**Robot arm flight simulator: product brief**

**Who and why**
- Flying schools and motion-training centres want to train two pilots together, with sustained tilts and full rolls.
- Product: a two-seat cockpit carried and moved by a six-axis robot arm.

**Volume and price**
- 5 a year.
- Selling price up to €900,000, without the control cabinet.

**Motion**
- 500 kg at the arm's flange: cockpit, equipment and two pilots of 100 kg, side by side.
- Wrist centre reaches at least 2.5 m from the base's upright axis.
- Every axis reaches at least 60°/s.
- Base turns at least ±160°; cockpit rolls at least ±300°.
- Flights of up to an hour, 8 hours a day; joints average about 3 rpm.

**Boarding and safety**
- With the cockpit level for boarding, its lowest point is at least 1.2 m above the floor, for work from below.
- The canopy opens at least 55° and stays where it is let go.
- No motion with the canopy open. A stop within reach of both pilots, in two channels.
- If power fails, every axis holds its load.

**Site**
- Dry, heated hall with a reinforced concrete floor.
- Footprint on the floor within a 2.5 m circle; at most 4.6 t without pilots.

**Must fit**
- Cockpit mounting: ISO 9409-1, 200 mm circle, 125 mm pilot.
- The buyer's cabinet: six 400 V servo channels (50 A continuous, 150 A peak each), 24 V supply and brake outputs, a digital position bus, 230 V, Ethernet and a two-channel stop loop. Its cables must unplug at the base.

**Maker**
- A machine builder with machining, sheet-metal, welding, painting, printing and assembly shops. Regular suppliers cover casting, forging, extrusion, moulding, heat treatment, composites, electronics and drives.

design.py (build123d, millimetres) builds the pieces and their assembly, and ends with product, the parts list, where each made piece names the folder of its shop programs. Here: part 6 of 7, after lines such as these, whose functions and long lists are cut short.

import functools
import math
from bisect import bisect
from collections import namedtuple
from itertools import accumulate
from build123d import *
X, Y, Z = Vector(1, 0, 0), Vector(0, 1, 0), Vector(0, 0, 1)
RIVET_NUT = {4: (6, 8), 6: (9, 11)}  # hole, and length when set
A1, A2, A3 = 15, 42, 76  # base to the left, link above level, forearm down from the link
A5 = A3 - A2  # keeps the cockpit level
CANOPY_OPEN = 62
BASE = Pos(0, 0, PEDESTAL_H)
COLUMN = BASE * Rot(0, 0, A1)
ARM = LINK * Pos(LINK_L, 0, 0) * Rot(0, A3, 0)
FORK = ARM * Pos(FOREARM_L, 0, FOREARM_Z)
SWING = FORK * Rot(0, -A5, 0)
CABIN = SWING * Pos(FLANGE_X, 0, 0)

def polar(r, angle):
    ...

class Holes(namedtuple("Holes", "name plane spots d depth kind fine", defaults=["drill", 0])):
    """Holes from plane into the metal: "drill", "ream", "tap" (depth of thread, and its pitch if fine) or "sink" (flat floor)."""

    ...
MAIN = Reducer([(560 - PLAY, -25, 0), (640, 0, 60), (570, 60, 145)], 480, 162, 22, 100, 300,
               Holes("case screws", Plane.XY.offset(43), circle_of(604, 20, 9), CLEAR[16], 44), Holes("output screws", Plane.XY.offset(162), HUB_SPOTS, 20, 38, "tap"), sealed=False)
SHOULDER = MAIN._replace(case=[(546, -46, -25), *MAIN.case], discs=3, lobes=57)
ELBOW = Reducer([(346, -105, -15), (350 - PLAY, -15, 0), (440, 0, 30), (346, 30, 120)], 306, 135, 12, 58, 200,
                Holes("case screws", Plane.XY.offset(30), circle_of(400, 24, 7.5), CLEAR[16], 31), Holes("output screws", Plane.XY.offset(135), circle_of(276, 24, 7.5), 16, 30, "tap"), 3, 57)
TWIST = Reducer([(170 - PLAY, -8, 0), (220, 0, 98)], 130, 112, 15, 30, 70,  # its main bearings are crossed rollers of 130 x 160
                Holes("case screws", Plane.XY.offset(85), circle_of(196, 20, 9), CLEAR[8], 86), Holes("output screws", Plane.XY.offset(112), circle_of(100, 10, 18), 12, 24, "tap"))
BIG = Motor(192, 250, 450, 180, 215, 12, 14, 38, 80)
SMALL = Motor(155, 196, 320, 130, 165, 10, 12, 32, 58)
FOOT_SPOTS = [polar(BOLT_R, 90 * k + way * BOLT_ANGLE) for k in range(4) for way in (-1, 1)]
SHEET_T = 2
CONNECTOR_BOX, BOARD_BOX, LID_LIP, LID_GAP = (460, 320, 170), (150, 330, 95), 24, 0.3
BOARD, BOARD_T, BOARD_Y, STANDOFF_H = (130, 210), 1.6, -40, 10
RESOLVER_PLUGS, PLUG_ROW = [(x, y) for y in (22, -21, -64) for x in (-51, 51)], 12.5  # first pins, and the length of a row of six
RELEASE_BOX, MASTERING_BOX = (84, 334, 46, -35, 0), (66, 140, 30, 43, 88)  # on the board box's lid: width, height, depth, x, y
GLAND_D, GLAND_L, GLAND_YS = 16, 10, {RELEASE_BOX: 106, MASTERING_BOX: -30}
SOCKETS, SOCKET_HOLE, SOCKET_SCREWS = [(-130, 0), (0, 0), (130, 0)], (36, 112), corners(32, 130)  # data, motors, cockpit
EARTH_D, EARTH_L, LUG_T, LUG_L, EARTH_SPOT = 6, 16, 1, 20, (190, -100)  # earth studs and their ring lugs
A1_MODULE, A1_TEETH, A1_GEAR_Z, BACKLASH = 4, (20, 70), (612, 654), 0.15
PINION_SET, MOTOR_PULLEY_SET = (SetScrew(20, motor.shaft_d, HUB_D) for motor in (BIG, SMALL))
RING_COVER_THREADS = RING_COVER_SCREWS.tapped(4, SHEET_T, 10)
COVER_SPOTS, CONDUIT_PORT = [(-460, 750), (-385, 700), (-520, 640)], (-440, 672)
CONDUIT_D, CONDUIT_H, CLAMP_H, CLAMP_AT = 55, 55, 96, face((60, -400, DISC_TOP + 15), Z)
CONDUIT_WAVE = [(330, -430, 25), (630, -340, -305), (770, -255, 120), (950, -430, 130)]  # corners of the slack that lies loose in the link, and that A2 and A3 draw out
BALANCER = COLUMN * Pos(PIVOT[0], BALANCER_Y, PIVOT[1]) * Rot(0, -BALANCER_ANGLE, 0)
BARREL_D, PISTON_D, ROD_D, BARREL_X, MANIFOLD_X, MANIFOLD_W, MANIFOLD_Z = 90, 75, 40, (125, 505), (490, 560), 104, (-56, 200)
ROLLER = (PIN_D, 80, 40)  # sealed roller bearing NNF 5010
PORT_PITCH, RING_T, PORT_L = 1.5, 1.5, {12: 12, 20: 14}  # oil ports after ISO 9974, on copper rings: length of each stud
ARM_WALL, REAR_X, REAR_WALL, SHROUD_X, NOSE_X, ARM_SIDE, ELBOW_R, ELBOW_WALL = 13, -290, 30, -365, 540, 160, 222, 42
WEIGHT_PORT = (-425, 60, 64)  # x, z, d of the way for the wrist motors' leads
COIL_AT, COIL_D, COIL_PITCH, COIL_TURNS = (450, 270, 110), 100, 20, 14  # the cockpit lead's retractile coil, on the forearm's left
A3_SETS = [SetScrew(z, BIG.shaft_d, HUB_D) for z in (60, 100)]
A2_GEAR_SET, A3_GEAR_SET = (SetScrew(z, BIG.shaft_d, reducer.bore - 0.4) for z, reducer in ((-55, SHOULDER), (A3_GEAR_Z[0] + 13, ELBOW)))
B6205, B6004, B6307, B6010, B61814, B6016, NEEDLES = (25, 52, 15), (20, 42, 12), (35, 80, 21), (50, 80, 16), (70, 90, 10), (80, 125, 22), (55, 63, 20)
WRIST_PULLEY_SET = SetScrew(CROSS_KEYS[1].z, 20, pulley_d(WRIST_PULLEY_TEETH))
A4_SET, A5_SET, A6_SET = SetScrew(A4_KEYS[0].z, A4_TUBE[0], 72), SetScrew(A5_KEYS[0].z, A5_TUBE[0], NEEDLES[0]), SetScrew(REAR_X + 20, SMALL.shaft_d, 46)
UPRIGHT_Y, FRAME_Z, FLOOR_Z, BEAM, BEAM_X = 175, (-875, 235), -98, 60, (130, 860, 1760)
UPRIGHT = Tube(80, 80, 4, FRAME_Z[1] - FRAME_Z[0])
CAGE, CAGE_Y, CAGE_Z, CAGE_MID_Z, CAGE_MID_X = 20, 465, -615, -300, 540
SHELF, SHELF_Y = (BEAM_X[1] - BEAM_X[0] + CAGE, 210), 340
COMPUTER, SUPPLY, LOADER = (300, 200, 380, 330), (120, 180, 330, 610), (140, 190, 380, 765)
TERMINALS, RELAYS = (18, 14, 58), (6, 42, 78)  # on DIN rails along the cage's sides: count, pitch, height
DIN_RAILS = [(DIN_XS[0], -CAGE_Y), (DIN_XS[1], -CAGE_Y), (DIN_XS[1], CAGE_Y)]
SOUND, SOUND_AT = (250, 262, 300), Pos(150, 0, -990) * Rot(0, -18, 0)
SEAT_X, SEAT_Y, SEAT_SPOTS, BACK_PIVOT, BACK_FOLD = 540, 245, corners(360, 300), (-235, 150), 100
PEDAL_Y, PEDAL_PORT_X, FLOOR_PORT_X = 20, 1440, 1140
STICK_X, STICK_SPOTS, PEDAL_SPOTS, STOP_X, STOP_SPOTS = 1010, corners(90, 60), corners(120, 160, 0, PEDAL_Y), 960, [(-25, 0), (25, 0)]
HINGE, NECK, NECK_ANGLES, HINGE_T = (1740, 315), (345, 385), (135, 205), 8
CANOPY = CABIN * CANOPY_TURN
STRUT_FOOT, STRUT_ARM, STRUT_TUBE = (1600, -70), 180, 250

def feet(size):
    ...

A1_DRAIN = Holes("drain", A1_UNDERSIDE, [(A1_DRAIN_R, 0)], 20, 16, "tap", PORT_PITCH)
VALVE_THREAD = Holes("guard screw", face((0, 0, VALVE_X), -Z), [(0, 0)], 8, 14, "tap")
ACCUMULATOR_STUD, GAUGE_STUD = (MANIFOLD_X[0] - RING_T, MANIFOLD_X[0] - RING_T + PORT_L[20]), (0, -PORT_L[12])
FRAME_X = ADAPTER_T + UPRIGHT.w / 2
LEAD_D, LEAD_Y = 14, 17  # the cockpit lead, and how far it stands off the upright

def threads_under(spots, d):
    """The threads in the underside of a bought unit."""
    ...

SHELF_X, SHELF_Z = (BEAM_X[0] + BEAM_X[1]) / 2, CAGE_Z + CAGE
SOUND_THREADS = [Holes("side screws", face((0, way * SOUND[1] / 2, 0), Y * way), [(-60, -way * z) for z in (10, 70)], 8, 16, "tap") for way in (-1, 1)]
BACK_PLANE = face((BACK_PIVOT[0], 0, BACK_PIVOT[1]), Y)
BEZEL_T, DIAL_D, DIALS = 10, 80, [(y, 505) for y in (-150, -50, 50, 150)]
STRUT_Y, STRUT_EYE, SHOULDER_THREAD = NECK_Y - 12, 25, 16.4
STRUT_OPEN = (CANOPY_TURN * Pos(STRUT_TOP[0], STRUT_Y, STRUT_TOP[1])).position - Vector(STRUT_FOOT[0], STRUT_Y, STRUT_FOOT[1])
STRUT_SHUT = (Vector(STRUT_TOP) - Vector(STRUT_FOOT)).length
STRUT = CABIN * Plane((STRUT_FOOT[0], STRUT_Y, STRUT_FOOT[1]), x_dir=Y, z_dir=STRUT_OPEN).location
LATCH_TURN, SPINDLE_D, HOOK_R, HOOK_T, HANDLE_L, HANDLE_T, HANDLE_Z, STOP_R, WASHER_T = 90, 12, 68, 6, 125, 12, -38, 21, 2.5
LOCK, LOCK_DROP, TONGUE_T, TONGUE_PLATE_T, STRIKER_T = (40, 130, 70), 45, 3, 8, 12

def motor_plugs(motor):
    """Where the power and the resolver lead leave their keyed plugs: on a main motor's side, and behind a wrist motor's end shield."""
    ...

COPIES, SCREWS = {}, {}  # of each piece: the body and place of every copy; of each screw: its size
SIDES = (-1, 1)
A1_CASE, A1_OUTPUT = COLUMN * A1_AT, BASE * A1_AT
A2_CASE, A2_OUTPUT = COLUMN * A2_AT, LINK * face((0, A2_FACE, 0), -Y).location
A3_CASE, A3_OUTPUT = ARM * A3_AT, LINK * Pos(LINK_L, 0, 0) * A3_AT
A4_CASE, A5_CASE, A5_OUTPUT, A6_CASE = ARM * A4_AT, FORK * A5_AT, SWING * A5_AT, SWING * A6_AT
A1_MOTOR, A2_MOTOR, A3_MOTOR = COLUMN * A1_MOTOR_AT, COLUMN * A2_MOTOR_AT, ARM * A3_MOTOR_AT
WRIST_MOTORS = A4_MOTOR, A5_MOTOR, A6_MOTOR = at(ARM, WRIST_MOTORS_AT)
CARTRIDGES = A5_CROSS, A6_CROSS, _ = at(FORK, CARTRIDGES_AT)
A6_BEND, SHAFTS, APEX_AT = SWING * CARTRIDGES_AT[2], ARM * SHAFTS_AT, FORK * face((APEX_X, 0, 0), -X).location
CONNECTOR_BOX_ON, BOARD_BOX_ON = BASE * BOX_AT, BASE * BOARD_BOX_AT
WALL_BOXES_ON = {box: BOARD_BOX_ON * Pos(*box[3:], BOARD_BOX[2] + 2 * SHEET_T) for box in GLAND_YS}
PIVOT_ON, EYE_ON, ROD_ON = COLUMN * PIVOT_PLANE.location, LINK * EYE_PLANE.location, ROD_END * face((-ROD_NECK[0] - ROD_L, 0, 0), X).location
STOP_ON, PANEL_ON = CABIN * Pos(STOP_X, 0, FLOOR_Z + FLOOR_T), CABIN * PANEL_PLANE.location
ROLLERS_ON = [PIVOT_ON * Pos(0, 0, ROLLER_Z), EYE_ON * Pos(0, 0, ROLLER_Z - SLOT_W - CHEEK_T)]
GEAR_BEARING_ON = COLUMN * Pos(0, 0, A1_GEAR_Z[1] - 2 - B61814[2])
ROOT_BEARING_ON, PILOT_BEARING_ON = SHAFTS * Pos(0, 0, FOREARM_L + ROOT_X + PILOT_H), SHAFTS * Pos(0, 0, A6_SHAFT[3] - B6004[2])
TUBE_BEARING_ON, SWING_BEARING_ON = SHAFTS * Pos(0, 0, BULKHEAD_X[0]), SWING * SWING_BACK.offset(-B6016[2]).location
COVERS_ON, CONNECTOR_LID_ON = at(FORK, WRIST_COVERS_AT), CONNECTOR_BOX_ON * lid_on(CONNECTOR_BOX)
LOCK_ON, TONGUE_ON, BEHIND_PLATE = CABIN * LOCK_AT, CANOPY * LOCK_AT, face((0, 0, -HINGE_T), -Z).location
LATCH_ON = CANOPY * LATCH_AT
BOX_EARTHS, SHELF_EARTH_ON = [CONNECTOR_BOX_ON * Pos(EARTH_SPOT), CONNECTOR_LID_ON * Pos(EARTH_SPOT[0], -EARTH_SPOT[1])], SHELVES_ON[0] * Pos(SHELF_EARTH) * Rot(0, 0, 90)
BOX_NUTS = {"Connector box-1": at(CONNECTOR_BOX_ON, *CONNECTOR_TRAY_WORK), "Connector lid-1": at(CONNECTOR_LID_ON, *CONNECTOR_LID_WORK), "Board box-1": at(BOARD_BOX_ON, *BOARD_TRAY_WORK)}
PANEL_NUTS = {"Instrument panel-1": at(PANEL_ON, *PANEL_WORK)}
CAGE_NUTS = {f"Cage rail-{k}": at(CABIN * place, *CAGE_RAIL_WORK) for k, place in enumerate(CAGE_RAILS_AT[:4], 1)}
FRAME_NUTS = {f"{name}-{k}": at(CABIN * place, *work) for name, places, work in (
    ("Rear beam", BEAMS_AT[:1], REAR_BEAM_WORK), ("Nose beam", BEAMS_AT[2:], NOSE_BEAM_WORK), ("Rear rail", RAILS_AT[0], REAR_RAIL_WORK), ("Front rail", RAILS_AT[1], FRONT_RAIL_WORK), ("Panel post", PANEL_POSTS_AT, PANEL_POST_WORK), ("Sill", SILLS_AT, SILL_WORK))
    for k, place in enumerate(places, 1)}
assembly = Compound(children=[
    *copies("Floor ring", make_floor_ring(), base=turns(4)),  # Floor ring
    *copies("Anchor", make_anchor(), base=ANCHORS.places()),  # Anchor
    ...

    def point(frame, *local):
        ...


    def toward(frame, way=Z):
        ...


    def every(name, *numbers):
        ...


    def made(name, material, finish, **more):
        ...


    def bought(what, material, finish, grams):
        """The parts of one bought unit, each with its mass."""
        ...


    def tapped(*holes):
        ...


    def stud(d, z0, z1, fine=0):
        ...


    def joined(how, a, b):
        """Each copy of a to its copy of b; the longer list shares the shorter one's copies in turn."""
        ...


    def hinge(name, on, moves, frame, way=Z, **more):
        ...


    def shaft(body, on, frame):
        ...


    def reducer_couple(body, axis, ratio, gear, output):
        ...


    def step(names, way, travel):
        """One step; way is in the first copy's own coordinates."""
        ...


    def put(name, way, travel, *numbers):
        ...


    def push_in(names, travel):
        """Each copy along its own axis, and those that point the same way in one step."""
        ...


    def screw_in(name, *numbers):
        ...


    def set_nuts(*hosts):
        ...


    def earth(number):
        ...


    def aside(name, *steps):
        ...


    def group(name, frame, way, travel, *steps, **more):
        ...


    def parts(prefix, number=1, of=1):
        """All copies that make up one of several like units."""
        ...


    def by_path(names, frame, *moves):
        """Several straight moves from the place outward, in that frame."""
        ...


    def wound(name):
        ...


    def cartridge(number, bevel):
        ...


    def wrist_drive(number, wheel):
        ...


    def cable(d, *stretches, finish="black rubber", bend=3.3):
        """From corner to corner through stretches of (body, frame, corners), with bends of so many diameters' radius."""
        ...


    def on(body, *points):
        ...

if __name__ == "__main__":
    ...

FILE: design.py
    def plug(body, motor, frame, k, out):
        """The last stretch to a motor's power (0) or resolver (1) plug."""
        return body, frame * motor_plugs(motor)[k].location, [(0, 0, out), (0, 0, 0)]

    STEEL, TUBE, C45, TOUGH, IRON, ALLOY, SHEET_ALLOY = "mild steel S235", "structural steel S355", "steel C45", "alloy steel 42CrMo4", "ductile iron", "aluminium A356", "aluminium 5052-H32"
    BLACK, WHITE, GREY, ZINC = "black paint", "white paint", "light grey paint", "zinc steel"

    SECTION_ALLOY, BAR_ALLOY, BROWN, BEIGE, RED = "aluminium 6063-T6", "aluminium 6061-T6", "#8a7a68 paint", "#c9b59c paint", "#c0281e paint"
    RAILS, SHELLS = ("Right rail", "Left rail"), ["Right shell-1", "Left shell-1"]
    MAIN_RATIO, A1_RATIO, A4_RATIO, A5_RATIO, A6_RATIO = 390, 68, 240, 350, 150
    MAIN_KNM, SHOULDER_KNM, ELBOW_KNM, A4_KNM, A5_KNM, A6_KNM = 12, 15, 12, 3.5, 5.5, 1.6  # the reducers' ratings at 15 rpm
    REDUCER_BEARS = (1.6, 2.5)  # times its rating: for the same life at a flight's mean 3 rpm, and while speeding up
    HOLDING_BEARS = (1, REDUCER_BEARS[1])  # on the axes that hold the cockpit up all the time
    MOTOR_DATA = {"Main motor": (48, 150, 0.85), "Wrist motor": (28, 105, 0.8)}  # N m for good at low speed and at peak, and the efficiency of what follows
    MAIN_UNIT, SHOULDER_UNIT, ELBOW_UNIT = (f"two-stage cycloidal reducer, {what}, with its main bearings and input gear" for what in (f"hollow, {MAIN_KNM} kNm", *(f"{kind}three discs, {knm} kNm, {MAIN_RATIO}:1" for kind, knm in (("", SHOULDER_KNM), ("sealed, ", ELBOW_KNM)))))
    A4_UNIT, A5_UNIT, A6_UNIT = (f"cycloidal reducer, sealed, {kind}{knm} kNm, {ratio}:1, with its main bearings and input" for kind, knm, ratio in (("hollow, tapered roller type, ", A4_KNM, A4_RATIO), ("", A5_KNM, A5_RATIO), ("crossed roller type, ", A6_KNM, A6_RATIO)))
    MAIN_MOTOR, WRIST_MOTOR = (f"AC servomotor 400 V 4500 rpm {power}, {MOTOR_DATA[motor][0]} Nm at standstill, with resolver and 24 V holding brake of {brake} Nm" for motor, power, brake in (("Main motor", "7.9 kW 42 A", 90), ("Wrist motor", "4.7 kW 25 A", 50)))
    RIVETED = {nut: host for name, nuts in (("Small rivet nut", BOX_NUTS | PANEL_NUTS | CAGE_NUTS), ("Rivet nut", FRAME_NUTS)) for nut, host in zip(every(name), (host for host, places in nuts.items() for _ in places))}
    FRAME_TUBES = ("Upright", "Tie", "Rear beam", "Middle beam", "Nose beam", "Rear rail", "Front rail", "Seat outrigger", "Seat tie", "Stay", "Brace", "Drop post", "Panel post", "Cage post", "Cage rail", "Shelf rail", "Cage bar", "Cage stud")

    # Screws and the rod's stud are class 10.9, and every thread but the earth studs' is set with threadlocker
    pieces = {name: {"bought": f"{'ISO4017' if name.endswith('bolt') else 'ISO4762'} M{d}x{length}", "finish": ZINC} for name, (d, length) in SCREWS.items()}
    for names, material, finish in (
            (("Floor ring", "Pedestal flange", "Pedestal wall", "Pedestal top", "Duct arm", "Cable duct", "Adapter plate", "Hinge post", "Shelf", "Sound lug", "Gooseneck", "Accumulator guard", *FRAME_TUBES), STEEL, BLACK),
            (("Guard ring", "Gauge bracket", "Gauge tab"), STEEL, ZINC), (("Connector box", "Connector lid", "Board box", "Board lid"), STEEL, GREY), (("Cable cover",), STEEL, "dark grey paint"),
            (("Foot",), IRON, "silver paint"), (("Drum",), IRON, BLACK), (("Column",), IRON, WHITE), (("Counterweight",), "cast iron", BLACK),
            (("Link arm", "Forearm", "Wrist fork", "Swing housing", "Wrist cover"), ALLOY, WHITE), (("Rear eye", "Rod eye", "Barrel", "Barrel flange", "Manifold", "Rod guard", "Pivot cap", "Buffer block"), TUBE, BLACK),
            (("Cable tube", "Spacer", "Piston", "Cartridge", "Centring ring"), TUBE, "steel"), (("Eye pin",), TOUGH, "blackened steel"), (("Pivot pin",), TOUGH, "steel"), (("A3 shaft", "Cross shaft", "Tool flange"), C45, "steel"),
            (("A1 pinion",), "case-hardening steel 16MnCr5", "steel"), (("Piston rod", "A4 tube", "A5 tube", "A6 shaft"), "hardened shaft steel", "steel"), (("Rod bush",), "phosphor bronze", "bronze"), (("Conduit clamp", "Clamp cap"), "PA12", "black plastic"),
            (("Floor", "Foot plate", "Instrument panel", "Glare shield"), SHEET_ALLOY, BLACK), (("Arch foot", "Bulkhead", "Striker plate"), SHEET_ALLOY, BROWN), (("Roll bar", "Sill", "Bulkhead rim", "Nose strap"), SECTION_ALLOY, BROWN),
            (RAILS, SECTION_ALLOY, BEIGE), (("Hinge lug", "Tongue plate"), SHEET_ALLOY, BEIGE), (("Latch boss",), BAR_ALLOY, BEIGE), (("Inner handle", "Latch spindle"), STEEL, RED), (("Outer handle",), SHEET_ALLOY, RED),
            (("Latch sleeve",), "phosphor bronze", "bronze"), (("Gauge block",), BAR_ALLOY, GREY), (("Ring cover",), STEEL, WHITE),
            (("Right shell", "Left shell", "Canopy frame"), "ABS", "white plastic"), (("Canopy glass",), "acrylic", "clear"), (("Resolver board",), "FR4", "green plastic")):
        for name in names:
            pieces |= made(name, material, finish)
    for name in ("Right shell", "Left shell", "Canopy frame"):
        pieces[name]["inside"] = "#b3a28c paint"
    for unit in (
            bought(MAIN_UNIT, "steel", WHITE, {"Main reducer case": 70000, "Main reducer bearing": 6000, "Main reducer output": 92000, "Main reducer disc": 14000, "Main reducer crank": 1800, "Centre gear": 17000}),
            bought(SHOULDER_UNIT, "steel", WHITE, {"Shoulder reducer case": 75000, "Shoulder reducer bearing": 6000, "Shoulder reducer output": 94000, "Shoulder reducer disc": 17000, "Shoulder reducer crank": 2100, "A2 input gear": 4500}),
            bought(ELBOW_UNIT, "steel", WHITE, {"Elbow reducer case": 37000, "Elbow reducer bearing": 1400, "Elbow reducer output": 51000, "Elbow reducer disc": 21000, "Elbow reducer crank": 2200, "A3 input gear": 800}),
            bought(A4_UNIT, "steel", "#d8d2c4 paint", {"A4 reducer case": 16000, "A4 reducer bearing": 1400, "A4 reducer output": 18400, "A4 input gear": 900}),
            bought(A5_UNIT, "steel", WHITE, {"A5 reducer case": 10000, "A5 reducer bearing": 650, "A5 reducer output": 29000, "A5 input shaft": 500}),
            bought(A6_UNIT, "steel", WHITE, {"A6 reducer case": 13000, "A6 reducer bearing": 900, "A6 reducer output": 12000, "A6 input shaft": 900}),
            *(bought(what, "rubber NBR", "black rubber", {f"{name} reducer seal": g}) for name, what, g in (("Main", MAIN_UNIT, 350), ("Shoulder", SHOULDER_UNIT, 350), ("Elbow", ELBOW_UNIT, 120), ("A4", A4_UNIT, 60), ("A5", A5_UNIT, 65), ("A6", A6_UNIT, 40))),
            bought(MAIN_MOTOR, "aluminium", BLACK, {"Main motor housing": 14000}), bought(MAIN_MOTOR, "steel", "steel", {"Main motor stator": 22000, "Main motor brake": 4000, "Main motor resolver": 400, "Main motor rotor": 16000}),
            bought(WRIST_MOTOR, "aluminium", BLACK, {"Wrist motor housing": 5500}), bought(WRIST_MOTOR, "steel", "steel", {"Wrist motor plug": 100, "Wrist motor stator": 7500, "Wrist motor brake": 2200, "Wrist motor resolver": 400, "Wrist motor rotor": 4800}),
            *(bought(f"{kind} {size[0]} x {size[1]} x {size[2]}", "bearing steel 100Cr6", "steel", {f"{name} bearing inner": round(0.4 * g), f"{name} bearing outer": round(0.6 * g)}) for name, kind, size, g in (
                ("Centre", "ball bearing 61814-2RS", B61814, 140), ("Eye", "roller bearing NNF 5010", ROLLER, 750), ("Tube", "ball bearing 6010-2RS", B6010, 260), ("Root", "ball bearing 6307-2RS", B6307, 460),
                ("Pilot", "ball bearing 6004-2RS", B6004, 70), ("Cross", "ball bearing 6205-2RS", B6205, 130), ("Swing", "ball bearing 6016-2RS", B6016, 860))),
            *(bought(what, material, finish, {name: g}) for name, what, material, finish, g in (
                ("Anchor", "bonded anchor M24 with nut and washer", "steel", ZINC, 400), ("Socket", "heavy-duty connector, size 24B, with keyed plug and hood", "aluminium", "grey paint", 600),
                ("Brake release box", "brake release unit 24 V 4 A with its back-up supply", "aluminium", GREY, 1600), ("Mastering box", "junction box with the zeroing gauge's socket", "aluminium", "#b4b0b4 paint", 300),
                ("Clamp washer", "large washer ISO 7093 M8", "steel", ZINC, 6), ("Grommet", "cable grommet 40", "rubber EPDM", "black rubber", 7),
                ("Floor grommet", "cable grommet 40 for a wall of 5", "rubber EPDM", "black rubber", 8), ("Small rivet nut", "rivet nut M4, sunk head", "steel", ZINC, 1), ("Rivet nut", "rivet nut M6, sunk head", "steel", ZINC, 3),
                ("Earth lug", "crimped ring terminal M6", "copper", "copper", 2), ("Lead clamp", "cable clamp DIN 3015, 14, on a weld plate", "steel", BLACK, 110),
                ("Oil plug", "taper plug DIN 906 M20 x 1.5, with sealant", "steel", ZINC, 18), ("Gauge ring", "sealing ring DIN 7603 12 x 17 x 1.5", "copper", "copper", 1.5), ("Accumulator ring", "sealing ring DIN 7603 20 x 26 x 1.5", "copper", "copper", 3),
                ("Shaft bush", "sintered bush 20 x 25 x 20", "phosphor bronze", "bronze", 24), ("Idler", "eccentric belt tensioner, roller 72 x 28", "steel", "steel", 600),
                ("Canopy lock", "guard-locking switch 24 V, holds 2000 N, two channels, with escape release", "PBT-GF30", "#2a2624 plastic", 600), ("Lock tongue", "tongue of a guard lock, 2000 N", "stainless steel 304", "steel", 45),
                ("Lifting eye", "eye bolt DIN 580 M20", "steel", ZINC, 450), ("Rod seal", "rod seal 40 x 50 x 8", "TPU", "blue plastic", 7), ("Piston seal", "piston seal 75 x 66 x 8", "rubber NBR", "black rubber", 10),
                ("Tube seal", "radial shaft seal DIN 3760 70 x 90 x 10", "rubber NBR", "black rubber", 40),
                ("Pressure gauge", "pressure gauge 63, 400 bar, M12 x 1.5", "stainless steel 304", WHITE, 250), ("Accumulator", "bladder accumulator 5 l, 330 bar, nitrogen, M20 x 1.5", "steel", BLACK, 19000), ("Valve cap", "valve cap 44", "TPU", "#c0281e plastic", 110),
                ("Buffer", "rubber buffer 50 x 30, M10", "rubber", "black rubber", 110), ("A3 coupling", "keyed sleeve coupling 38", "steel", "steel", 1000), ("A6 coupling", "keyed sleeve coupling 32 / 20", "steel", "steel", 700),
                ("Motor pulley", "pulley HTD 8M, 36 teeth, flanged for two belts, bore 32", "aluminium", "aluminium", 1050), ("A4 pulley", "pulley HTD 8M, 36 teeth, long hub, bore 50", "steel", "steel", 1500),
                ("A5 pulley", "pulley HTD 8M, 36 teeth, long hardened hub, bore 35", "steel", "steel", 1400), ("Wrist pulley", "pulley HTD 8M, 30 teeth, flanged, bore 20", "steel", "steel", 860),
                ("Motor belt", "high-power toothed belt HTD 632-8M-25", "rubber", "black rubber", 90), ("Wrist belt", "high-power toothed belt HTD 784-8M-25", "rubber", "black rubber", 110),
                ("Wide key", "parallel key DIN 6885 10 x 6 x 22", "steel", "steel", 9), ("Key", "parallel key DIN 6885 6 x 6 x 18", "steel", "steel", 5), ("Needle bearing", "drawn-cup needle bearing HK 5520, 55 x 63 x 20", "bearing steel 100Cr6", "steel", 75),
                ("A5 drive bevel", "hardened mitre gear, module 2.5, 30 teeth, bore 35", "steel", "steel", 550), ("A5 cross bevel", "hardened mitre gear, module 2.5, 30 teeth, bore 20", "steel", "steel", 550),
                ("A6 drive bevel", "hardened mitre gear, module 2.5, 20 teeth, bore 20", "steel", "steel", 140), ("A6 cross bevel", "hardened mitre gear, module 2.5, 20 teeth, long hub, bore 20", "steel", "steel", 260),
                ("Terminal rail", "steel DIN rail with 18 terminal blocks", "steel", "#b9b4a2 paint", 400), ("Relay rail", "steel DIN rail with 6 relays 24 V", "steel", "#c9ccd4 paint", 600),
                ("Breaker panel", "circuit breaker panel 24 V, 31 ways", "aluminium", "#8b8078 paint", 900), ("Air vent", "eyeball vent 42 with fan 24 V 2 W", "aluminium", BLACK, 120),
                ("Striker", "shoulder screw ISO 7379 12 x 25", "steel", "blackened steel", 42), ("Friction washer", "rubber washer 12 x 28 x 2.5", "rubber NBR", "black rubber", 2),
                ("Sound unit", "active loudspeaker 24 V 100 W", "plywood", BLACK, 9000),
                ("Stick", "force-feedback control stick, 200 N, 24 V 100 W", "aluminium", BLACK, 4500), ("Pedals", "force-feedback rudder pedals, 400 N, 24 V 100 W", "aluminium", BLACK, 4500),
                ("Stop button", "emergency stop station, two channels, 24 V", "PC", "#e0b000 plastic", 450), ("Display", "flight display 12 inch 24 V 40 W", "aluminium", "#1c2630 paint", 2900),
                ("Standby dial", "standby instrument 80, 24 V 3 W", "aluminium", "#20343c paint", 450), ("Hinge screw", "shoulder screw ISO 7379 12 x 10", "steel", "blackened steel", 30), ("Strut screw", "shoulder screw ISO 7379 12 x 25", "steel", "blackened steel", 42))),
            *(bought(what, material, finish, {name + part: g}) for name, what, colours, grams in (
                ("Computer", "open-frame industrial computer 24 V 200 W", ("#46558c", "#6b6a4a"), (3000, 3000, 2000)), ("Power supply", "open-frame power supply 230 V to 24 V 40 A with fuse and covered mains terminals", ("#30343c", "#b04a30"), (1200, 500, 1800)),
                ("Loader drive", "open-frame control loading servo drive 24 V 200 W", ("#8a8f96", "#2f7a55"), (1400, 600, 2000)))
              for part, material, finish, g in zip(("", " cards", " stage"), ("aluminium", "FR4", "aluminium"), ("aluminium", *(f"{colour} paint" for colour in colours)), grams)),
            bought("aircraft seat with harness and locking backrest", "PA6-GF30", "#2a2624 plastic", {"Seat pan": 6000, "Backrest": 4000}), bought("friction gas strut 22 / 10, pushes 600 N with 400 N of friction, stops anywhere", "steel", BLACK, {"Strut tube": 300, "Strut rod": 150}),
            {name: {"bought": what} for name, what in (("Foot pin", "ISO2338 20x80"), ("Drum dowel", "ISO2338 12x40"), ("Tool pin", "ISO2338 16x35"), ("Standoff", "STANDOFF M3x10"), ("Rod stud", "ROD M20x64"), ("Rod O-ring", "ORING 40x3"),
                                                        *((name, "ISO4026 M6x6") for name in ("Set screw", "Gear set screw", "Pulley set screw", "Handle set screw")), ("Access plug", "ISO4026 M12x12"), ("Earth stud", "STUD M6x16"), ("Earth nut", "ISO4032 M6"), ("Lock nut", "ISO4032 M10"), ("Stop nut", "ISO4032 M20"), ("Latch stop", "ISO2338 6x16"))}):
        pieces |= unit
    for name, threads in {
            "Shoulder reducer case": tapped(RING_COVER_THREADS), "Main reducer output": tapped(MAIN.output_holes, A1_DRAIN), "Shoulder reducer output": tapped(SHOULDER.output_holes), "Elbow reducer output": tapped(ELBOW.output_holes), "A6 reducer output": tapped(TWIST.output_holes), "Lifting eye": stud(20, 0, -30), "Buffer": stud(10, 0, -18),
            "Pressure gauge": stud(12, *GAUGE_STUD, PORT_PITCH), "Accumulator": stud(20, *ACCUMULATOR_STUD, PORT_PITCH) + tapped(VALVE_THREAD), "Oil plug": stud(20, 0, -10, PORT_PITCH),
            **{name: stud(10, 0, -SHOULDER_THREAD) for name in ("Hinge screw", "Strut screw", "Striker")}, "A3 coupling": tapped(*(screw.thread() for screw in A3_SETS)),
            **{name: tapped(screw.thread()) for name, screw in (("Motor pulley", MOTOR_PULLEY_SET), ("A4 pulley", A4_SET), ("A5 pulley", A5_SET), ("A6 coupling", A6_SET), ("Wrist pulley", WRIST_PULLEY_SET),
                                                                ("A2 input gear", A2_GEAR_SET), ("A3 input gear", A3_GEAR_SET))},
            "Computer": tapped(threads_under(feet(COMPUTER), 5)), "Power supply": tapped(threads_under(feet(SUPPLY), 5)), "Loader drive": tapped(threads_under(feet(LOADER), 5)), "Sound unit": tapped(*SOUND_THREADS),
            "Brake release box": tapped(threads_under(feet(RELEASE_BOX), 4)), "Mastering box": tapped(threads_under(feet(MASTERING_BOX), 4)),
            "Seat pan": tapped(threads_under(SEAT_SPOTS, 8)), "Stick": tapped(threads_under(STICK_SPOTS, 5)), "Pedals": tapped(threads_under(PEDAL_SPOTS, 5)), "Stop button": tapped(threads_under(STOP_SPOTS, 5)),
            **{name: tapped(Holes("thread", Plane.XY, [(0, 0)], d, length, "tap")) for name, d, length in (("Small rivet nut", 4, RIVET_NUT[4][1]), ("Rivet nut", 6, RIVET_NUT[6][1]))}}.items():
        pieces[name]["threads"] = threads

    bodies = {}
    for name, places in COPIES.items():
        for (body, _), copy in zip(places, every(name)):
            bodies.setdefault(body, []).append(copy)

    SIDE_RAILS, SHELF_RAILS = every("Cage rail"), every("Shelf rail")
    joins = [join for how, pairs in {
        "weld": [("Pedestal wall", "Pedestal top"), ("Pedestal wall", "Pedestal flange"), (every("Pedestal wall", 1), every("Pedestal wall", 2)), (every("Pedestal flange", 1), every("Pedestal flange", 2)),
                 ("Duct arm", every("Pedestal wall", 2)), ("Duct arm", "Cable duct"), ("Barrel", "Barrel flange"), ("Barrel", "Manifold"), ("Rod guard", "Manifold"),
                 ("Upright", "Adapter plate"), ("Upright", "Rear beam"), *(("Tie", [copy]) for copy in every("Upright")), ("Rear rail", "Rear beam"), ("Rear rail", "Middle beam"), ("Front rail", "Middle beam"), ("Front rail", "Nose beam"),
                 ("Stay", "Upright"), ("Stay", "Rear beam"), ("Brace", "Upright"), ("Brace", "Drop post"), ("Drop post", "Front rail"), ("Panel post", "Front rail"), ("Hinge post", "Front rail"), ("Sound lug", "Upright"),
                 (every("Cage post", 1, 3), "Rear beam"), (every("Cage post", 2, 4), "Middle beam"), (SIDE_RAILS, every("Cage post", 1, 3)), (SIDE_RAILS, every("Cage post", 2, 4)), ("Cage bar", every("Cage post", 1, 2)),
                 ("Cage bar", every("Cage post", 3, 4)), ("Cage stud", SIDE_RAILS), *((name, [copy]) for name in ("Shelf", SHELF_RAILS) for copy in every("Cage bar")), ("Shelf", SHELF_RAILS),
                 ("Seat outrigger", "Rear rail"), *(("Seat tie", [copy]) for copy in every("Rear rail")), ("Lead clamp", every("Upright", 2)), ("Glare shield", "Instrument panel"),
                 ("Arch foot", "Roll bar"), ("Sill", "Roll bar"), ("Sill", "Bulkhead"), ("Bulkhead rim", "Bulkhead"), ("Nose strap", "Bulkhead rim"),
                 RAILS, ("Hinge lug", [f"{rail}-1" for rail in RAILS]), ("Tongue plate", "Right rail"), ("Latch boss", "Left rail"), ("Inner handle", "Latch spindle")],
        "glue": [*((SHELLS, member) for member in ("Roll bar", "Sill", "Bulkhead rim", "Nose strap")), *(("Canopy frame", member) for member in (*RAILS, "Canopy glass")),
                 # Retaining compound: it keeps these in their places, and the gears' keys carry the torque
                 ("A4 input gear", "A4 tube"), ("A5 drive bevel", "A5 tube"), ("A6 drive bevel", every("A6 shaft") + every("A6 input shaft")), (every("A5 cross bevel") + every("A6 cross bevel"), "Cross shaft"),
                 ("Shaft bush", "A5 tube"), ("Swing bearing inner", every("Cartridge", 3))],
        "crimp": [(list(RIVETED), list(RIVETED.values()))],
        "press": [("Foot pin", "Pedestal top"), ("Drum dowel", "Foot"), ("Standoff", "Board box"), ("Earth stud", ["Connector box-1", "Connector lid-1", "Shelf-1"]), ("Grommet", "Board box"), ("Floor grommet", every("Floor") + every("Foot plate")[::-1]),
                  ("Cable tube", "Column"), ("Tube seal", "Main reducer output"), ("Pivot pin", "Column"), ("Eye pin", "Link arm"), ("Rod bush", "Manifold"), ("Rod seal", "Manifold"), ("Rod O-ring", "Piston"), ("Valve cap", "Accumulator"), ("Latch stop", "Latch boss"),
                  # Most inner rings are drawn at their shafts' size; the bearing's own minus tolerance gives their light grip
                  ("Centre bearing outer", "Centre gear"), ("Centre bearing inner", "Cable tube"), ("Eye bearing inner", every("Pivot pin") + every("Eye pin")), ("Eye bearing outer", every("Rear eye") + every("Rod eye")),
                  ("Tube bearing inner", "A4 tube"), ("Tube bearing outer", "Forearm"), ("Needle bearing", "A4 pulley"), ("Root bearing inner", "A5 tube"), ("Root bearing outer", "Wrist fork"),
                  ("Pilot bearing inner", "A6 shaft"), ("Pilot bearing outer", "Wrist fork"), ("Cross bearing inner", "Cross shaft"), ("Cross bearing outer", "Cartridge"),
                  ("Swing bearing outer", "Swing housing"), ("Tool pin", "Tool flange"), ("Centring ring", "Tool flange")]}.items() for a, b in pairs for join in joined(how, a, b)]

    joints = [
        hinge("A1", "base", "column", A1_CASE, -Z, range=[-185 - A1, 185 - A1]),
        hinge("A2", "column", "link", A2_CASE, range=[-20 - A2, 130 - A2]),
        hinge("A3", "link", "arm", A3_CASE, -Z, range=[-100 - A3, 144 - A3]),
        hinge("A4", "arm", "fork", A4_CASE, range=[-350, 350]),
        hinge("A5", "fork", "swing", A5_CASE, range=[-118 - A5, 118 - A5]),
        hinge("A6", "swing", "cockpit", A6_CASE, range=[-350, 350]),
        shaft("a1_input", "column", GEAR_BEARING_ON), hinge("a1_rotor", "column", "a1_rotor", A1_MOTOR, -Z), shaft("a2_rotor", "column", A2_MOTOR), shaft("a3_rotor", "arm", A3_MOTOR),
        shaft("a4_tube", "arm", TUBE_BEARING_ON), shaft("a4_rotor", "arm", A4_MOTOR),
        shaft("a5_input", "fork", A5_CASE), shaft("a5_cross", "fork", A5_CROSS), shaft("a5_tube", "fork", ROOT_BEARING_ON), shaft("a5_rotor", "arm", A5_MOTOR),
        shaft("a6_input", "swing", A6_CASE), shaft("a6_bend", "swing", A6_BEND), shaft("a6_cross", "fork", A6_CROSS), shaft("a6_rotor", "fork", PILOT_BEARING_ON),
        hinge("balancer", "column", "balancer", ROLLERS_ON[0], range=[-30, 10]),
        {"name": "balancer_rod", "type": "slide", "on": "balancer", "moves": "balancer_rod", "at": point(BALANCER, MANIFOLD_X[1], 0, 0), "axis": toward(BALANCER, X), "range": [-75, 235]},
        hinge("canopy", "cockpit", "canopy", CABIN * Pos(HINGE[0], 0, HINGE[1]), Y, range=[-CANOPY_OPEN, 0], holds_by=["Strut tube-1", "Strut rod-1"]),
        hinge("latch", "canopy", "latch", LATCH_ON, -Z, range=[0, LATCH_TURN], after={"canopy": -CANOPY_OPEN}, holds_by=["Friction washer-1", "Inner handle-1"]),
        hinge("strut_tube", "cockpit", "strut_tube", STRUT, X, range=[-40, 40]),
        {"name": "strut_rod", "type": "slide", "on": "strut_tube", "moves": "strut_rod", "at": point(STRUT, 0, 0, STRUT_TUBE), "axis": toward(STRUT), "range": [STRUT_SHUT - STRUT_OPEN.length, 0]},
        *(hinge(body, "cockpit", body, seat * BACK_PLANE.location, -Z, range=[0, BACK_FOLD], holds_by=[f"Seat pan-{k}", f"Backrest-{k}"]) for k, (body, seat) in enumerate(COPIES["Backrest"], 1))]

    couples = [
        reducer_couple("a1_input", "A1", A1_RATIO, "Centre gear-1", "Main reducer output-1"), {"follows": "a1_rotor", "drive": "a1_input", "ratio": -A1_TEETH[1] / A1_TEETH[0], "between": ["A1 pinion-1", "Centre gear-1"]},
        reducer_couple("a2_rotor", "A2", MAIN_RATIO, "A2 input gear-1", "Shoulder reducer output-1"), reducer_couple("a3_rotor", "A3", MAIN_RATIO, "A3 input gear-1", "Elbow reducer output-1"),
        reducer_couple("a4_tube", "A4", A4_RATIO, "A4 input gear-1", "A4 reducer output-1"), {"follows": "a4_rotor", "drive": "a4_tube", "between": ["Motor pulley-1", "A4 pulley-1"], "belt": "Motor belt-1"},
        reducer_couple("a5_input", "A5", A5_RATIO, "A5 input shaft-1", "A5 reducer output-1"), {"follows": "a5_cross", "drive": "a5_input", "between": ["Wrist pulley-1", "Wrist pulley-2"], "belt": "Wrist belt-1"},
        {"follows": "a5_tube", "drive": "a5_cross", "ratio": 1, "between": ["A5 drive bevel-1", "A5 cross bevel-1"]}, {"follows": "a5_rotor", "drive": "a5_tube", "between": ["Motor pulley-2", "A5 pulley-1"], "belt": "Motor belt-2"},
        reducer_couple("a6_input", "A6", A6_RATIO, "A6 input shaft-1", "A6 reducer output-1"), {"follows": "a6_bend", "drive": "a6_input", "ratio": -1, "between": ["A6 cross bevel-2", "A6 drive bevel-2"]},
        {"follows": "a6_cross", "drive": "a6_bend", "between": ["Wrist pulley-3", "Wrist pulley-4"], "belt": "Wrist belt-2"}, {"follows": "a6_rotor", "drive": "a6_cross", "ratio": 1, "between": ["A6 drive bevel-1", "A6 cross bevel-1"]}]

    wrist = group(
        "wrist", FORK, X, 950, put("Wrist fork", Z, 10), step(parts("Pilot bearing"), -Z, 220),
        group("swing", SWING, X, 300, put("Swing housing", Z, 10), step(parts("Swing bearing"), Z, 30),
              group("A6 reducer", A6_CASE, Z, 170, step(parts("A6 reducer") + every("A6 input shaft"), Z, 10), put("A6 drive bevel", -Z, 30, 2)), screw_in("A6 case screw")),
        step(parts("A5 reducer") + every("A5 input shaft"), -Z, 140), screw_in("A5 case screw"), screw_in("A5 output screw"),
        group("shafts", SHAFTS, -Z, 220, put("A6 shaft", Z, 10), put("Key", Z, 10, 2), put("A6 drive bevel", -Z, 130, 1),
              group("A5 tube", SHAFTS, -Z, 1000, put("A5 tube", Z, 10), put("Shaft bush", Z, 30), step(parts("Root bearing"), Z, 100), put("Wide key", Z, 10, 6), put("A5 drive bevel", -Z, 60))),
        cartridge(1, "A5 cross bevel-1"), cartridge(2, "A6 cross bevel-1"), cartridge(3, "A6 cross bevel-2"), put("Wrist pulley", Z, 40), put("Pulley set screw", Z, 40), wound("Wrist belt"), put("Idler", Z, 60), screw_in("Idler screw"), put("Wrist cover", Z, 70), screw_in("Wrist cover screw"),
        step(parts("A4 reducer") + every("A4 input gear"), -Z, 920), screw_in("A4 output screw"),
        group("A4 tube", SHAFTS, -Z, 850, put("A4 tube", Z, 10), put("Wide key", Z, 10, 4)), put("Wide key", Z, 10, 5), put("Key", Z, 10, 1),
        put("Tool flange", Z, 30), screw_in("A6 output screw"), put("Centring ring", Z, 20), put("Tool pin", Z, 30))
    forearm = group(
        "forearm", ARM, Y, 200, put("Forearm", Z, 10), step(parts("Elbow reducer"), Z, 140), screw_in("A3 case screw"), wrist,
        by_path(every("A4 case screw")[:5], ARM, X * 116, Z * 200), by_path(every("A4 case screw")[5:], ARM, X * 116, -Z * 200),
        step(parts("Tube bearing"), -Z, 300), by_path(["Wide key-3"], ARM, Y * 8, -X * 260), put("A4 pulley", -Z, 300), put("Needle bearing", -Z, 200), put("A5 pulley", -Z, 260), put("Set screw", Z, 280, 7, 8), put("Access plug", Z, 20),
        wrist_drive(1, "Motor pulley-1"), wrist_drive(2, "Motor pulley-2"), wound("Motor belt"), wrist_drive(3, "A6 coupling-1"),
        group("A3 drive", A3_MOTOR, -Z, 380, put("A3 shaft", Z, 10), put("Wide key", Z, 10, 1, 2), put("A3 input gear", Z, 60), put("Gear set screw", Z, 15, 2), put("A3 coupling", -Z, 60), step(parts("Main motor", 3, 3), -Z, 60), put("Set screw", Z, 15, 2, 3)), screw_in("Main motor screw", 9, 10, 11, 12),
        put("Counterweight", Y, 100), screw_in("Counterweight screw"), put("Buffer block", Z, 20), screw_in("Buffer block screw"), put("Stop nut", Z, 20), screw_in("Stop bolt"), put("Buffer", Z, 30))

    balancer = group(
        "balancer", BALANCER, -Y, 200, put("Manifold", Z, 10), put("Barrel", -Z, 30), put("Barrel flange", -Z, 30), put("Rod guard", Z, 20), put("Rod bush", -Z, 450), put("Rod seal", -Z, 450),
        group("piston", ROD_ON, -Z, 560, put("Piston rod", Z, 10), put("Rod O-ring", -Z, 15), put("Piston", -Z, 15), put("Piston seal", -Z, 30), screw_in("Piston screw")), put("Rod stud", Z, 60), put("Rod eye", X, 60), put("Rear eye", -X, 30), screw_in("Barrel screw"),
        put("Oil plug", Z, 20, 1), put("Gauge ring", Z, 5), put("Pressure gauge", Z, 20), put("Accumulator ring", -Z, 5), put("Accumulator", -Z, 30), put("Valve cap", -Z, 40), put("Accumulator guard", Z, 150), screw_in("Accumulator guard screw"),
        step(parts("Eye bearing", 1, 2), Z, 80), step(parts("Eye bearing", 2, 2), Z, 80), put("Spacer", -Z, 40, 2), put("Spacer", Z, 40, 1, 3),
        turn={"at": point(BALANCER), "axis": toward(BALANCER, -Y), "angle": 20})  # slid on its pivot pin, then swung down into the link's fork
    column = group(
        "column", COLUMN, Z, 220, put("Column", Z, 10), group("A1 reducer", A1_CASE, Z, 120, step(parts("Main reducer") + every("Centre gear"), Z, 10), step(parts("Centre bearing"), Z, 20), put("Tube seal", Z, 15), put("Oil plug", Z, 20, 5)),
        screw_in("Main case screw", *range(1, 21)), put("Cable tube", Z, 750), group("A1 drive", A1_MOTOR, -Z, 520, step(parts("Main motor", 1, 3), Z, 10), put("A1 pinion", Z, 80), put("Set screw", Z, 15, 1)), screw_in("Main motor screw", 1, 2, 3, 4), put("Oil plug", Z, 520, 2))
    robot = group(
        "robot", BASE, Z, 100, put("Foot", Z, 10), put("Drum dowel", Z, 30), put("Drum", Z, 40), screw_in("Drum screw"), put("Guard ring", Z, 20), screw_in("Guard ring screw"), column, screw_in("A1 output screw"))
    boxes = [s for part in (
        group("connector box", CONNECTOR_BOX_ON, Z, 30, put("Connector box", Z, 10), set_nuts("Connector box-1"), earth(1)), screw_in("Connector box screw"),
        group("board box", BOARD_BOX_ON, Z, 30, put("Board box", Z, 10), set_nuts("Board box-1"), put("Standoff", -Z, 15)), screw_in("Board box screw"), put("Grommet", Z, 100), put("Resolver board", Z, 100), screw_in("Board screw"),
        group("board lid", BOARD_BOX_ON, Z, 40, put("Board lid", Z, 10), put("Brake release box", Z, 20), put("Mastering box", Z, 20), screw_in("Wall box screw")),
        group("connector lid", CONNECTOR_LID_ON, -Z, 40, put("Connector lid", Z, 10), set_nuts("Connector lid-1"), earth(2)), screw_in("Lid screw"), put("Socket", Z, 30), screw_in("Socket screw")) for s in part]
    canopy = group(
        "canopy", CABIN, Z, 500, put("Right rail", Z, 10), put("Left rail", Y, 20), *(by_path([copy], CANOPY, Vector(-30, 0, -28)) for copy in every("Hinge lug")), put("Tongue plate", Z, 20), put("Latch boss", Z, 50), put("Latch stop", Z, 20),
        by_path(every("Gooseneck"), CANOPY, -Z * 500), screw_in("Gooseneck screw"), group("glazing", CANOPY, Z, 700, put("Canopy glass", Z, 10), put("Canopy frame", Z, 700)), put("Lock tongue", X, 20), screw_in("Tongue screw"),
        put("Friction washer", Z, 20), group("latch", LATCH_ON, Z, 100, put("Inner handle", Z, 10), put("Latch spindle", -Z, 20)), put("Latch sleeve", -Z, 40), put("Outer handle", -Z, 20), put("Handle set screw", Z, 20))
    lock = put("Canopy lock", X, 20) + screw_in("Lock screw") + put("Striker plate", Z, 20) + screw_in("Striker plate screw") + put("Striker", Z, 20)
    framework = aside(
        "framework", put("Roll bar", Z, 10), put("Arch foot", Z, 20), put("Sill", X, 20), put("Bulkhead", Z, 20), put("Bulkhead rim", X, 40), put("Nose strap", X, 700), set_nuts(*every("Sill")))
    equipment = [s for unit in (parts("Loader drive", 1, 2), parts("Loader drive", 2, 2), parts("Power supply"), parts("Computer")) for s in by_path(unit, CABIN, Z * 18, -X * 900)] + screw_in("Shelf screw")
    cockpit = group(
        "cockpit", CABIN, X, 60, put("Adapter plate", Z, 10), put("Upright", X, 20), put("Tie", X, 100), put("Rear beam", X, 20), put("Rear rail", Z, 20), put("Middle beam", X, 20), put("Front rail", Z, 20), put("Nose beam", X, 20),
        put("Stay", -Z, 20), put("Drop post", -Z, 20), *(by_path([copy], CABIN, Y * (80 * way)) for copy, way in zip(every("Brace"), SIDES)), put("Cage post", -Z, 20), put("Cage bar", Y, 30),
        put("Panel post", Z, 20), put("Hinge post", Y, 150), put("Sound lug", -Y, 100), put("Cage rail", Y, 30), put("Shelf rail", -X, 30),
        put("Cage stud", Y, 30), *(by_path([copy], CABIN, Z * 8, -X * 900) for copy in every("Shelf")), put("Seat outrigger", -Y, 50), put("Seat tie", -Y, 50), put("Lead clamp", Y, 20),
        *(set_nuts(host) for host in CAGE_NUTS), put("Terminal rail", Z, 10), *(by_path([copy], CABIN, Z * 10, Y * y) for copy, (_, y) in zip(every("Relay rail"), DIN_RAILS)), *(screw_in("Rail screw", k, k + 1) for k in range(1, 12, 2)), set_nuts(*(host for host in FRAME_NUTS if host not in every("Sill"))), earth(3),
        framework, by_path(["@framework"], CABIN, X * 20, Z * 70, X * 1900), by_path(every("Former screw", 1, 2), CABIN, X * 20, -Y * 200), by_path(every("Former screw", 3, 4), CABIN, X * 20, Y * 200), push_in(every("Former screw", 5, 6, 7, 8), 900),
        put("Floor", Z, 20), step(every("Foot plate", 1), Z, 20), step(every("Foot plate", 2), -Z, 20), screw_in("Floor screw"), put("Floor grommet", Z, 15),
        *(step([f"Seat pan-{k}", f"Backrest-{k}"], Z, 50) for k in (1, 2)), by_path(every("Seat screw"), CABIN, -Z * 200, -X * 900), put("Stick", Z, 20), put("Pedals", Z, 20), put("Stop button", Z, 20), screw_in("Control screw"),
        equipment, put("Sound unit", -Z, 300), screw_in("Sound unit screw"),
        group("panel", PANEL_ON, Z, 100, put("Instrument panel", Z, 10), put("Glare shield", Z, 20), set_nuts(*PANEL_NUTS), put("Display", Z, 70), put("Standby dial", Z, 70), put("Breaker panel", Z, 60), put("Air vent", Z, 60), screw_in("Instrument screw")), by_path(every("Panel screw"), CABIN, -X * 250, Z * 900),
        lock, canopy, put("Hinge screw", Z, 30), step(parts("Strut tube") + parts("Strut rod"), -X, 40), put("Strut screw", Z, 45), put("Lock nut", Z, 15, 1, 2, 4), by_path(every("Lock nut", 3), CABIN, Y * 15, -X * 30, Z * 800), put("Right shell", -Y, 600), put("Left shell", Y, 600))
    order = [s for part in (
        put("Floor ring", Z, 30), step(every("Anchor"), Z, 40), put("Pedestal flange", Z, 30), put("Pedestal wall", -Z, 30), put("Pedestal top", Z, 30), put("Duct arm", Z, 20), put("Cable duct", X, 20), screw_in("Flange bolt"), put("Foot pin", Z, 30),
        robot, *(by_path([copy], BASE, Z * 108, Vector(spot)) for copy, spot in zip(every("Foot bolt"), FOOT_SPOTS)), boxes,
        step(parts("Shoulder reducer"), Z, 120), screw_in("Main case screw", *range(21, 41)), put("Ring cover", Z, 120), screw_in("Ring cover screw"),
        group("A2 drive", A2_MOTOR, -Z, 450, step(parts("Main motor", 2, 3), Z, 10), put("A2 input gear", Z, 80), put("Gear set screw", Z, 35, 1)), screw_in("Main motor screw", 5, 6, 7, 8), put("Oil plug", Z, 300, 3, 4),
        put("Link arm", -Y, 30), screw_in("A2 output screw"), put("Pivot pin", Z, 90), balancer, put("Eye pin", Z, 200), put("Pivot cap", Z, 20), screw_in("Pivot cap screw"),
        forearm, screw_in("A3 output screw"), put("Cable cover", -Z, 400), screw_in("Cable cover screw"), put("Lifting eye", Z, 40), put("Gauge block", Z, 20), screw_in("Gauge block screw"),
        put("Gauge bracket", Z, 20), put("Gauge tab", Z, 20), screw_in("Gauge bracket screw"), put("Conduit clamp", Z, 20), put("Clamp cap", Z, 20), put("Clamp washer", Z, 10), screw_in("Clamp screw"),
        cockpit, by_path(every("Tool screw"), CABIN, X * 47, -Z * 400, -X * 400)) for s in part]

    # Supply, from the controller's cabinet (left out) to the three sockets on the base:
    #   motor socket: six servo channels of 400 V (A1 to A3 42 A, 135 A peak, 10 mm2; A4 to A6 25 A, 60 A peak, 4 mm2) and six brake outputs of 24 V 2 A, in the motor harness and its branches;
    #   data socket: 24 V 1 A and the position bus to the resolver board, which feeds and reads the six resolvers through the resolver harness and its branches;
    #   cockpit socket: 230 V 6 A with earth, Ethernet and the two-channel stop loop, in the cockpit lead to the power supply's terminal rail.
    # The power supply gives 24 V 40 A to the computer (displays, standby dials, loudspeaker), the two loader drives (sticks, pedals), the breaker panel (vent fans) and the terminal rails (relays).
    # The brake release box is wired to the six brake outputs at the motor socket, and the mastering box to the resolver board.
    # The stop button and the canopy lock lie in series in both channels of the stop loop: if either opens, the cabinet cuts the servo channels and all six brakes close.
    # Connector box, lid and cockpit frame each have an earth stud; the motor harness's earth cores bond the castings.
    # The cockpit lead crosses the wrist from a retractile coil of 4.4 m, which pays out 3 m: A4's 350 degrees wind 1.3 m round the fork, A6's 0.8 m round the flange, and A5 takes 0.5 m.
    # The three harnesses hang in a loop in the pedestal, so that A1 twists a metre of them. The ties that hold the thin cables are left off
    socket_z, port_x, port_z, end = CONNECTOR_BOX[2] - 14, *CONDUIT_PORT, (330, ARM_SIDE - 8 + CONDUIT_H, -130)
    lead_y, lug_x, lug_z, earth_green = UPRIGHT_Y + UPRIGHT.h / 2 + LEAD_Y, EARTH_SPOT[0] - LUG_L, SHEET_T + 2.6, "#9ab520 rubber"
    trunks = [(115, WEIGHT_PORT[1] - 12), (140, WEIGHT_PORT[1] + 14)]
    coil = [(COIL_AT[0] + COIL_PITCH * k / 4, COIL_AT[1] + y, COIL_AT[2] + z) for k in range(4 * COIL_TURNS + 1) for y, z in [polar(COIL_D / math.sqrt(2), 135 - 90 * k)]]
    cables = [
        cable(28, ("base", CONNECTOR_BOX_ON, [(*SOCKETS[1], socket_z)]), on("base", (-250, 0, 290), (-250, 0, -330), (-14, 0, -330)), on("column", (-14, 0, 810), (-14, 175, 810), (port_x + 14, 120, port_z), (port_x + 14, -150, port_z)), finish="orange rubber"),
        cable(16, ("base", BOARD_BOX_ON, [(0, 10, 76), (24, 95, 76)]), ("base", CONNECTOR_BOX_ON, [(-150, 95, 36), (-30, 10, 85)]), on("base", (-330, -32, 290), (-250, -32, 290), (-250, -32, -300), (10, -14, -300)),
              on("column", (10, -14, 850), (10, 165, 850), (port_x - 12, 115, port_z + 14), (port_x - 12, -150, port_z + 14)), finish="green rubber"),
        *(cable(5, ("base", BOARD_BOX_ON, [(x, y + BOARD_Y - PLUG_ROW / 2, z) for z in (STANDOFF_H + 8, 56)] + [(x / 8, 10, 72 + (18 - y) / 8)]), finish="green rubber") for x, y in RESOLVER_PLUGS),
        cable(LEAD_D, ("base", CONNECTOR_BOX_ON, [(*SOCKETS[2], socket_z), (*SOCKETS[2], 85), (32, 0, 85)]), on("base", (-330, 32, 290), (-250, 32, 290), (-250, 32, -300), (10, 14, -300)), on("column", (10, 14, 760), (10, 150, 760), (-280, 150, 730), (port_x - 12, 90, port_z - 12), (port_x - 12, -150, port_z - 12))),
        cable(8, ("base", CONNECTOR_BOX_ON, [(*SOCKETS[0], socket_z), (*SOCKETS[0], 70), (-150, 95, 52)]), ("base", BOARD_BOX_ON, [(40, 95, 56), (30, 55, 56), (30, 55, 18)])),
        cable(6, ("base", CONNECTOR_BOX_ON, [(0, 40, socket_z), (0, 40, 120), (-150, 106, 46)]), ("base", BOARD_BOX_ON, [(34, 106, 50), (RELEASE_BOX[3], 106, 50)]), ("base", WALL_BOXES_ON[RELEASE_BOX], [(0, GLAND_YS[RELEASE_BOX], -GLAND_L)])),
        cable(5, ("base", WALL_BOXES_ON[MASTERING_BOX], [(0, GLAND_YS[MASTERING_BOX], z) for z in (-GLAND_L, -30)]), ("base", BOARD_BOX_ON, [(52, 32, 45), (52, 32, 18)])),
        cable(CONDUIT_D, on("column", (port_x, -150, port_z), (port_x, -400, port_z), (300, -400, port_z), (500, -412, 800)), on("link", *CONDUIT_WAVE, (1450, -462, -265)),
              on("arm", (*end[:2], 290), end), finish="black plastic", bend=3.4),
        cable(17, on("column", (-12, 0, 730)), plug("column", BIG, A1_MOTOR, 0, 47), finish="orange rubber"), cable(7, on("column", (10, -14, 790)), plug("column", BIG, A1_MOTOR, 1, 69), finish="green rubber"),
        cable(17, on("column", (-14, 85, 810), (130, 105, 865), (330, 105, 925), (600, 105, 890), (668, 105, 1020)), plug("column", BIG, A2_MOTOR, 0, 47), finish="orange rubber"),
        cable(7, on("column", (10, 80, 850), (130, 75, 885), (330, 75, 935), (620, 75, 915), (655, 75, 1090)), plug("column", BIG, A2_MOTOR, 1, 34), finish="green rubber"),
        *(cable(d, on("arm", (330 - 12 * way, 220, end[2]), (330 - 12 * way, 220, -210), (200, y, -150)), plug("arm", BIG, A3_MOTOR, k, 70), finish=colour) for k, (d, way, y, colour) in enumerate(((17, 1, 420, "orange rubber"), (7, -1, 470, "green rubber")))),
        *(cable(d, on("arm", (x, 198, end[2]), (x, 198, z), (510 - x, 240, z), (510 - x, y + 160, 345 + z), (-200, y + 160, 345 + z), (WEIGHT_PORT[0], y + 160, port), (WEIGHT_PORT[0], y, port), (-600, y, port)))
          for d, x, z, (y, port) in zip((21, 12), (320, 340), (-200, -222), trunks)),
        *(cable(d, on("arm", (-600, *trunk), (-662, *trunk)), plug("arm", SMALL, motor, k, 40)) for k, (d, trunk) in enumerate(zip((13, 7), trunks)) for motor in WRIST_MOTORS),
        cable(LEAD_D, on("arm", (345, 210, end[2]), (345, 210, -215), (COIL_AT[0], COIL_AT[1] - COIL_D / 2, -215), *coil, (coil[-1][0] + 40, coil[-1][1] + 95, coil[-1][2] + 10)),
              on("cockpit", (-150, 240, 200), (FRAME_X, lead_y, 200), (FRAME_X, lead_y, -205), (610, lead_y, -205), (610, -340, -205), (610, -340, -263))),
        cable(6, on("cockpit", (565, -370, -263), (565, -370, -188), (440, -370, -188), (440, -370, -213)), finish="grey rubber"),
        *(cable(8, on("cockpit", (x, y, -263), (x, y, -183), (*to, -183), (*to, -213)), finish="red rubber") for x, y, to in ((580, -310, (400, -310)), (640, -370, (740, -370)), (645, -300, (740, 310)))),
        *(cable(8, on("cockpit", (835, way * 300, -300), (900, way * 300, -300), (1000, way * 9, -300), (FLOOR_PORT_X, way * 9, -300), (FLOOR_PORT_X, way * 9, -40), (FLOOR_PORT_X, way * SEAT_Y, -40), (1070, way * SEAT_Y, -40)), finish="blue rubber") for way in SIDES),
        *(cable(8, on("cockpit", (835, way * 310, -230), (PEDAL_PORT_X, way * 310, -230), (PEDAL_PORT_X, way * 310, -60), (1500, way * 310, -60)), finish="blue rubber") for way in SIDES),
        *(cable(8, on("cockpit", (480, -270, z), (515, -270, z), (515, way * 60, z), (1230, way * 60, z), (1320, way * 240, z), (1320, way * 240, 246)), finish="grey rubber") for way, z in ((-1, -235), (1, -255))),
        *(cable(5, on("cockpit", (1310, y, 444), (1310, y, 466))) for y, _ in DIALS),
        cable(8, on("cockpit", (598, SUPPLY[1] / 2 - SHELF_Y, -330), (598, 0, -330), (FLOOR_PORT_X + 10, 0, -330), (FLOOR_PORT_X + 10, 0, -60), (1000, 0, -60)), finish="yellow rubber"),
        cable(5, ("cockpit", LOCK_ON, [(0, 0, -LOCK[2]), (0, 0, -LOCK[2] - 40)]), on("cockpit", (930, -475, -80), (930, -475, -185), (930, -400, -185), (600, -400, -185), (600, -400, -263)), finish="yellow rubber"),
        cable(8, on("cockpit", (655, -415, -263), (655, -415, -198), (1325, -415, -198), (1325, -415, 100), (1305, -415, 150), (1305, -415, 201)), finish="red rubber"),
        *(cable(4, on("cockpit", (1328, -385 + 20 * way, 300), (1365, -385 + 20 * way, 300), (1365, way * 390, 388), (1323, way * 390, 388))) for way in SIDES),
        *(cable(6, on("cockpit", (x0, -420, -263), (x0, -420, z), (x + 7, y, z), (x + 7, y, CAGE_MID_Z + CAGE / 2 + TERMINALS[2])), finish="red rubber") for (x, y), x0, z in zip(DIN_RAILS, (560, 640, 625), (-198, -208, -170))),
        *(cable(5, ("cockpit", CABIN * Pos(x, y) * Rot(0, 0, 180 * (y > 0)), [(a, -20, -268), (a, -45, -268), (a, -45, -350), (b, -12 - 5 * k, -440), (b, 0, -480), (b, 0, SHELF_Z + RELAYS[2])]), finish=f"{colour} rubber")
          for x, y in DIN_RAILS for k, colour in enumerate(("orange", "blue", "grey", "red", "white", "blue")) for a, b in [((3 * k - 7.5) * TERMINALS[1], (k - 2.5) * RELAYS[1])]),
        cable(4, ("base", CONNECTOR_BOX_ON, [(135, -35, socket_z), (135, -35, 110), (140, EARTH_SPOT[1], 60), (140, EARTH_SPOT[1], lug_z), (lug_x, EARTH_SPOT[1], lug_z)]), finish=earth_green),
        cable(4, ("base", CONNECTOR_BOX_ON, [(122, -45, socket_z), (122, -45, 125), (140, EARTH_SPOT[1], 125)]), ("base", BOX_EARTHS[1], [(-50, 0, lug_z), (-LUG_L, 0, lug_z)]), finish=earth_green),
        cable(4, ("cockpit", SHELF_EARTH_ON, [(-LUG_L, 0, lug_z), (-50, 0, lug_z), (-50, 0, 75), (-50, -35, 75)]), finish=earth_green),
        cable(8, on("cockpit", (180, -300, -520), (70, -300, -520), (70, -300, -880), (220, -280, -1040), (200, -220, -980), (200, -SOUND[1] / 2, -980)))]
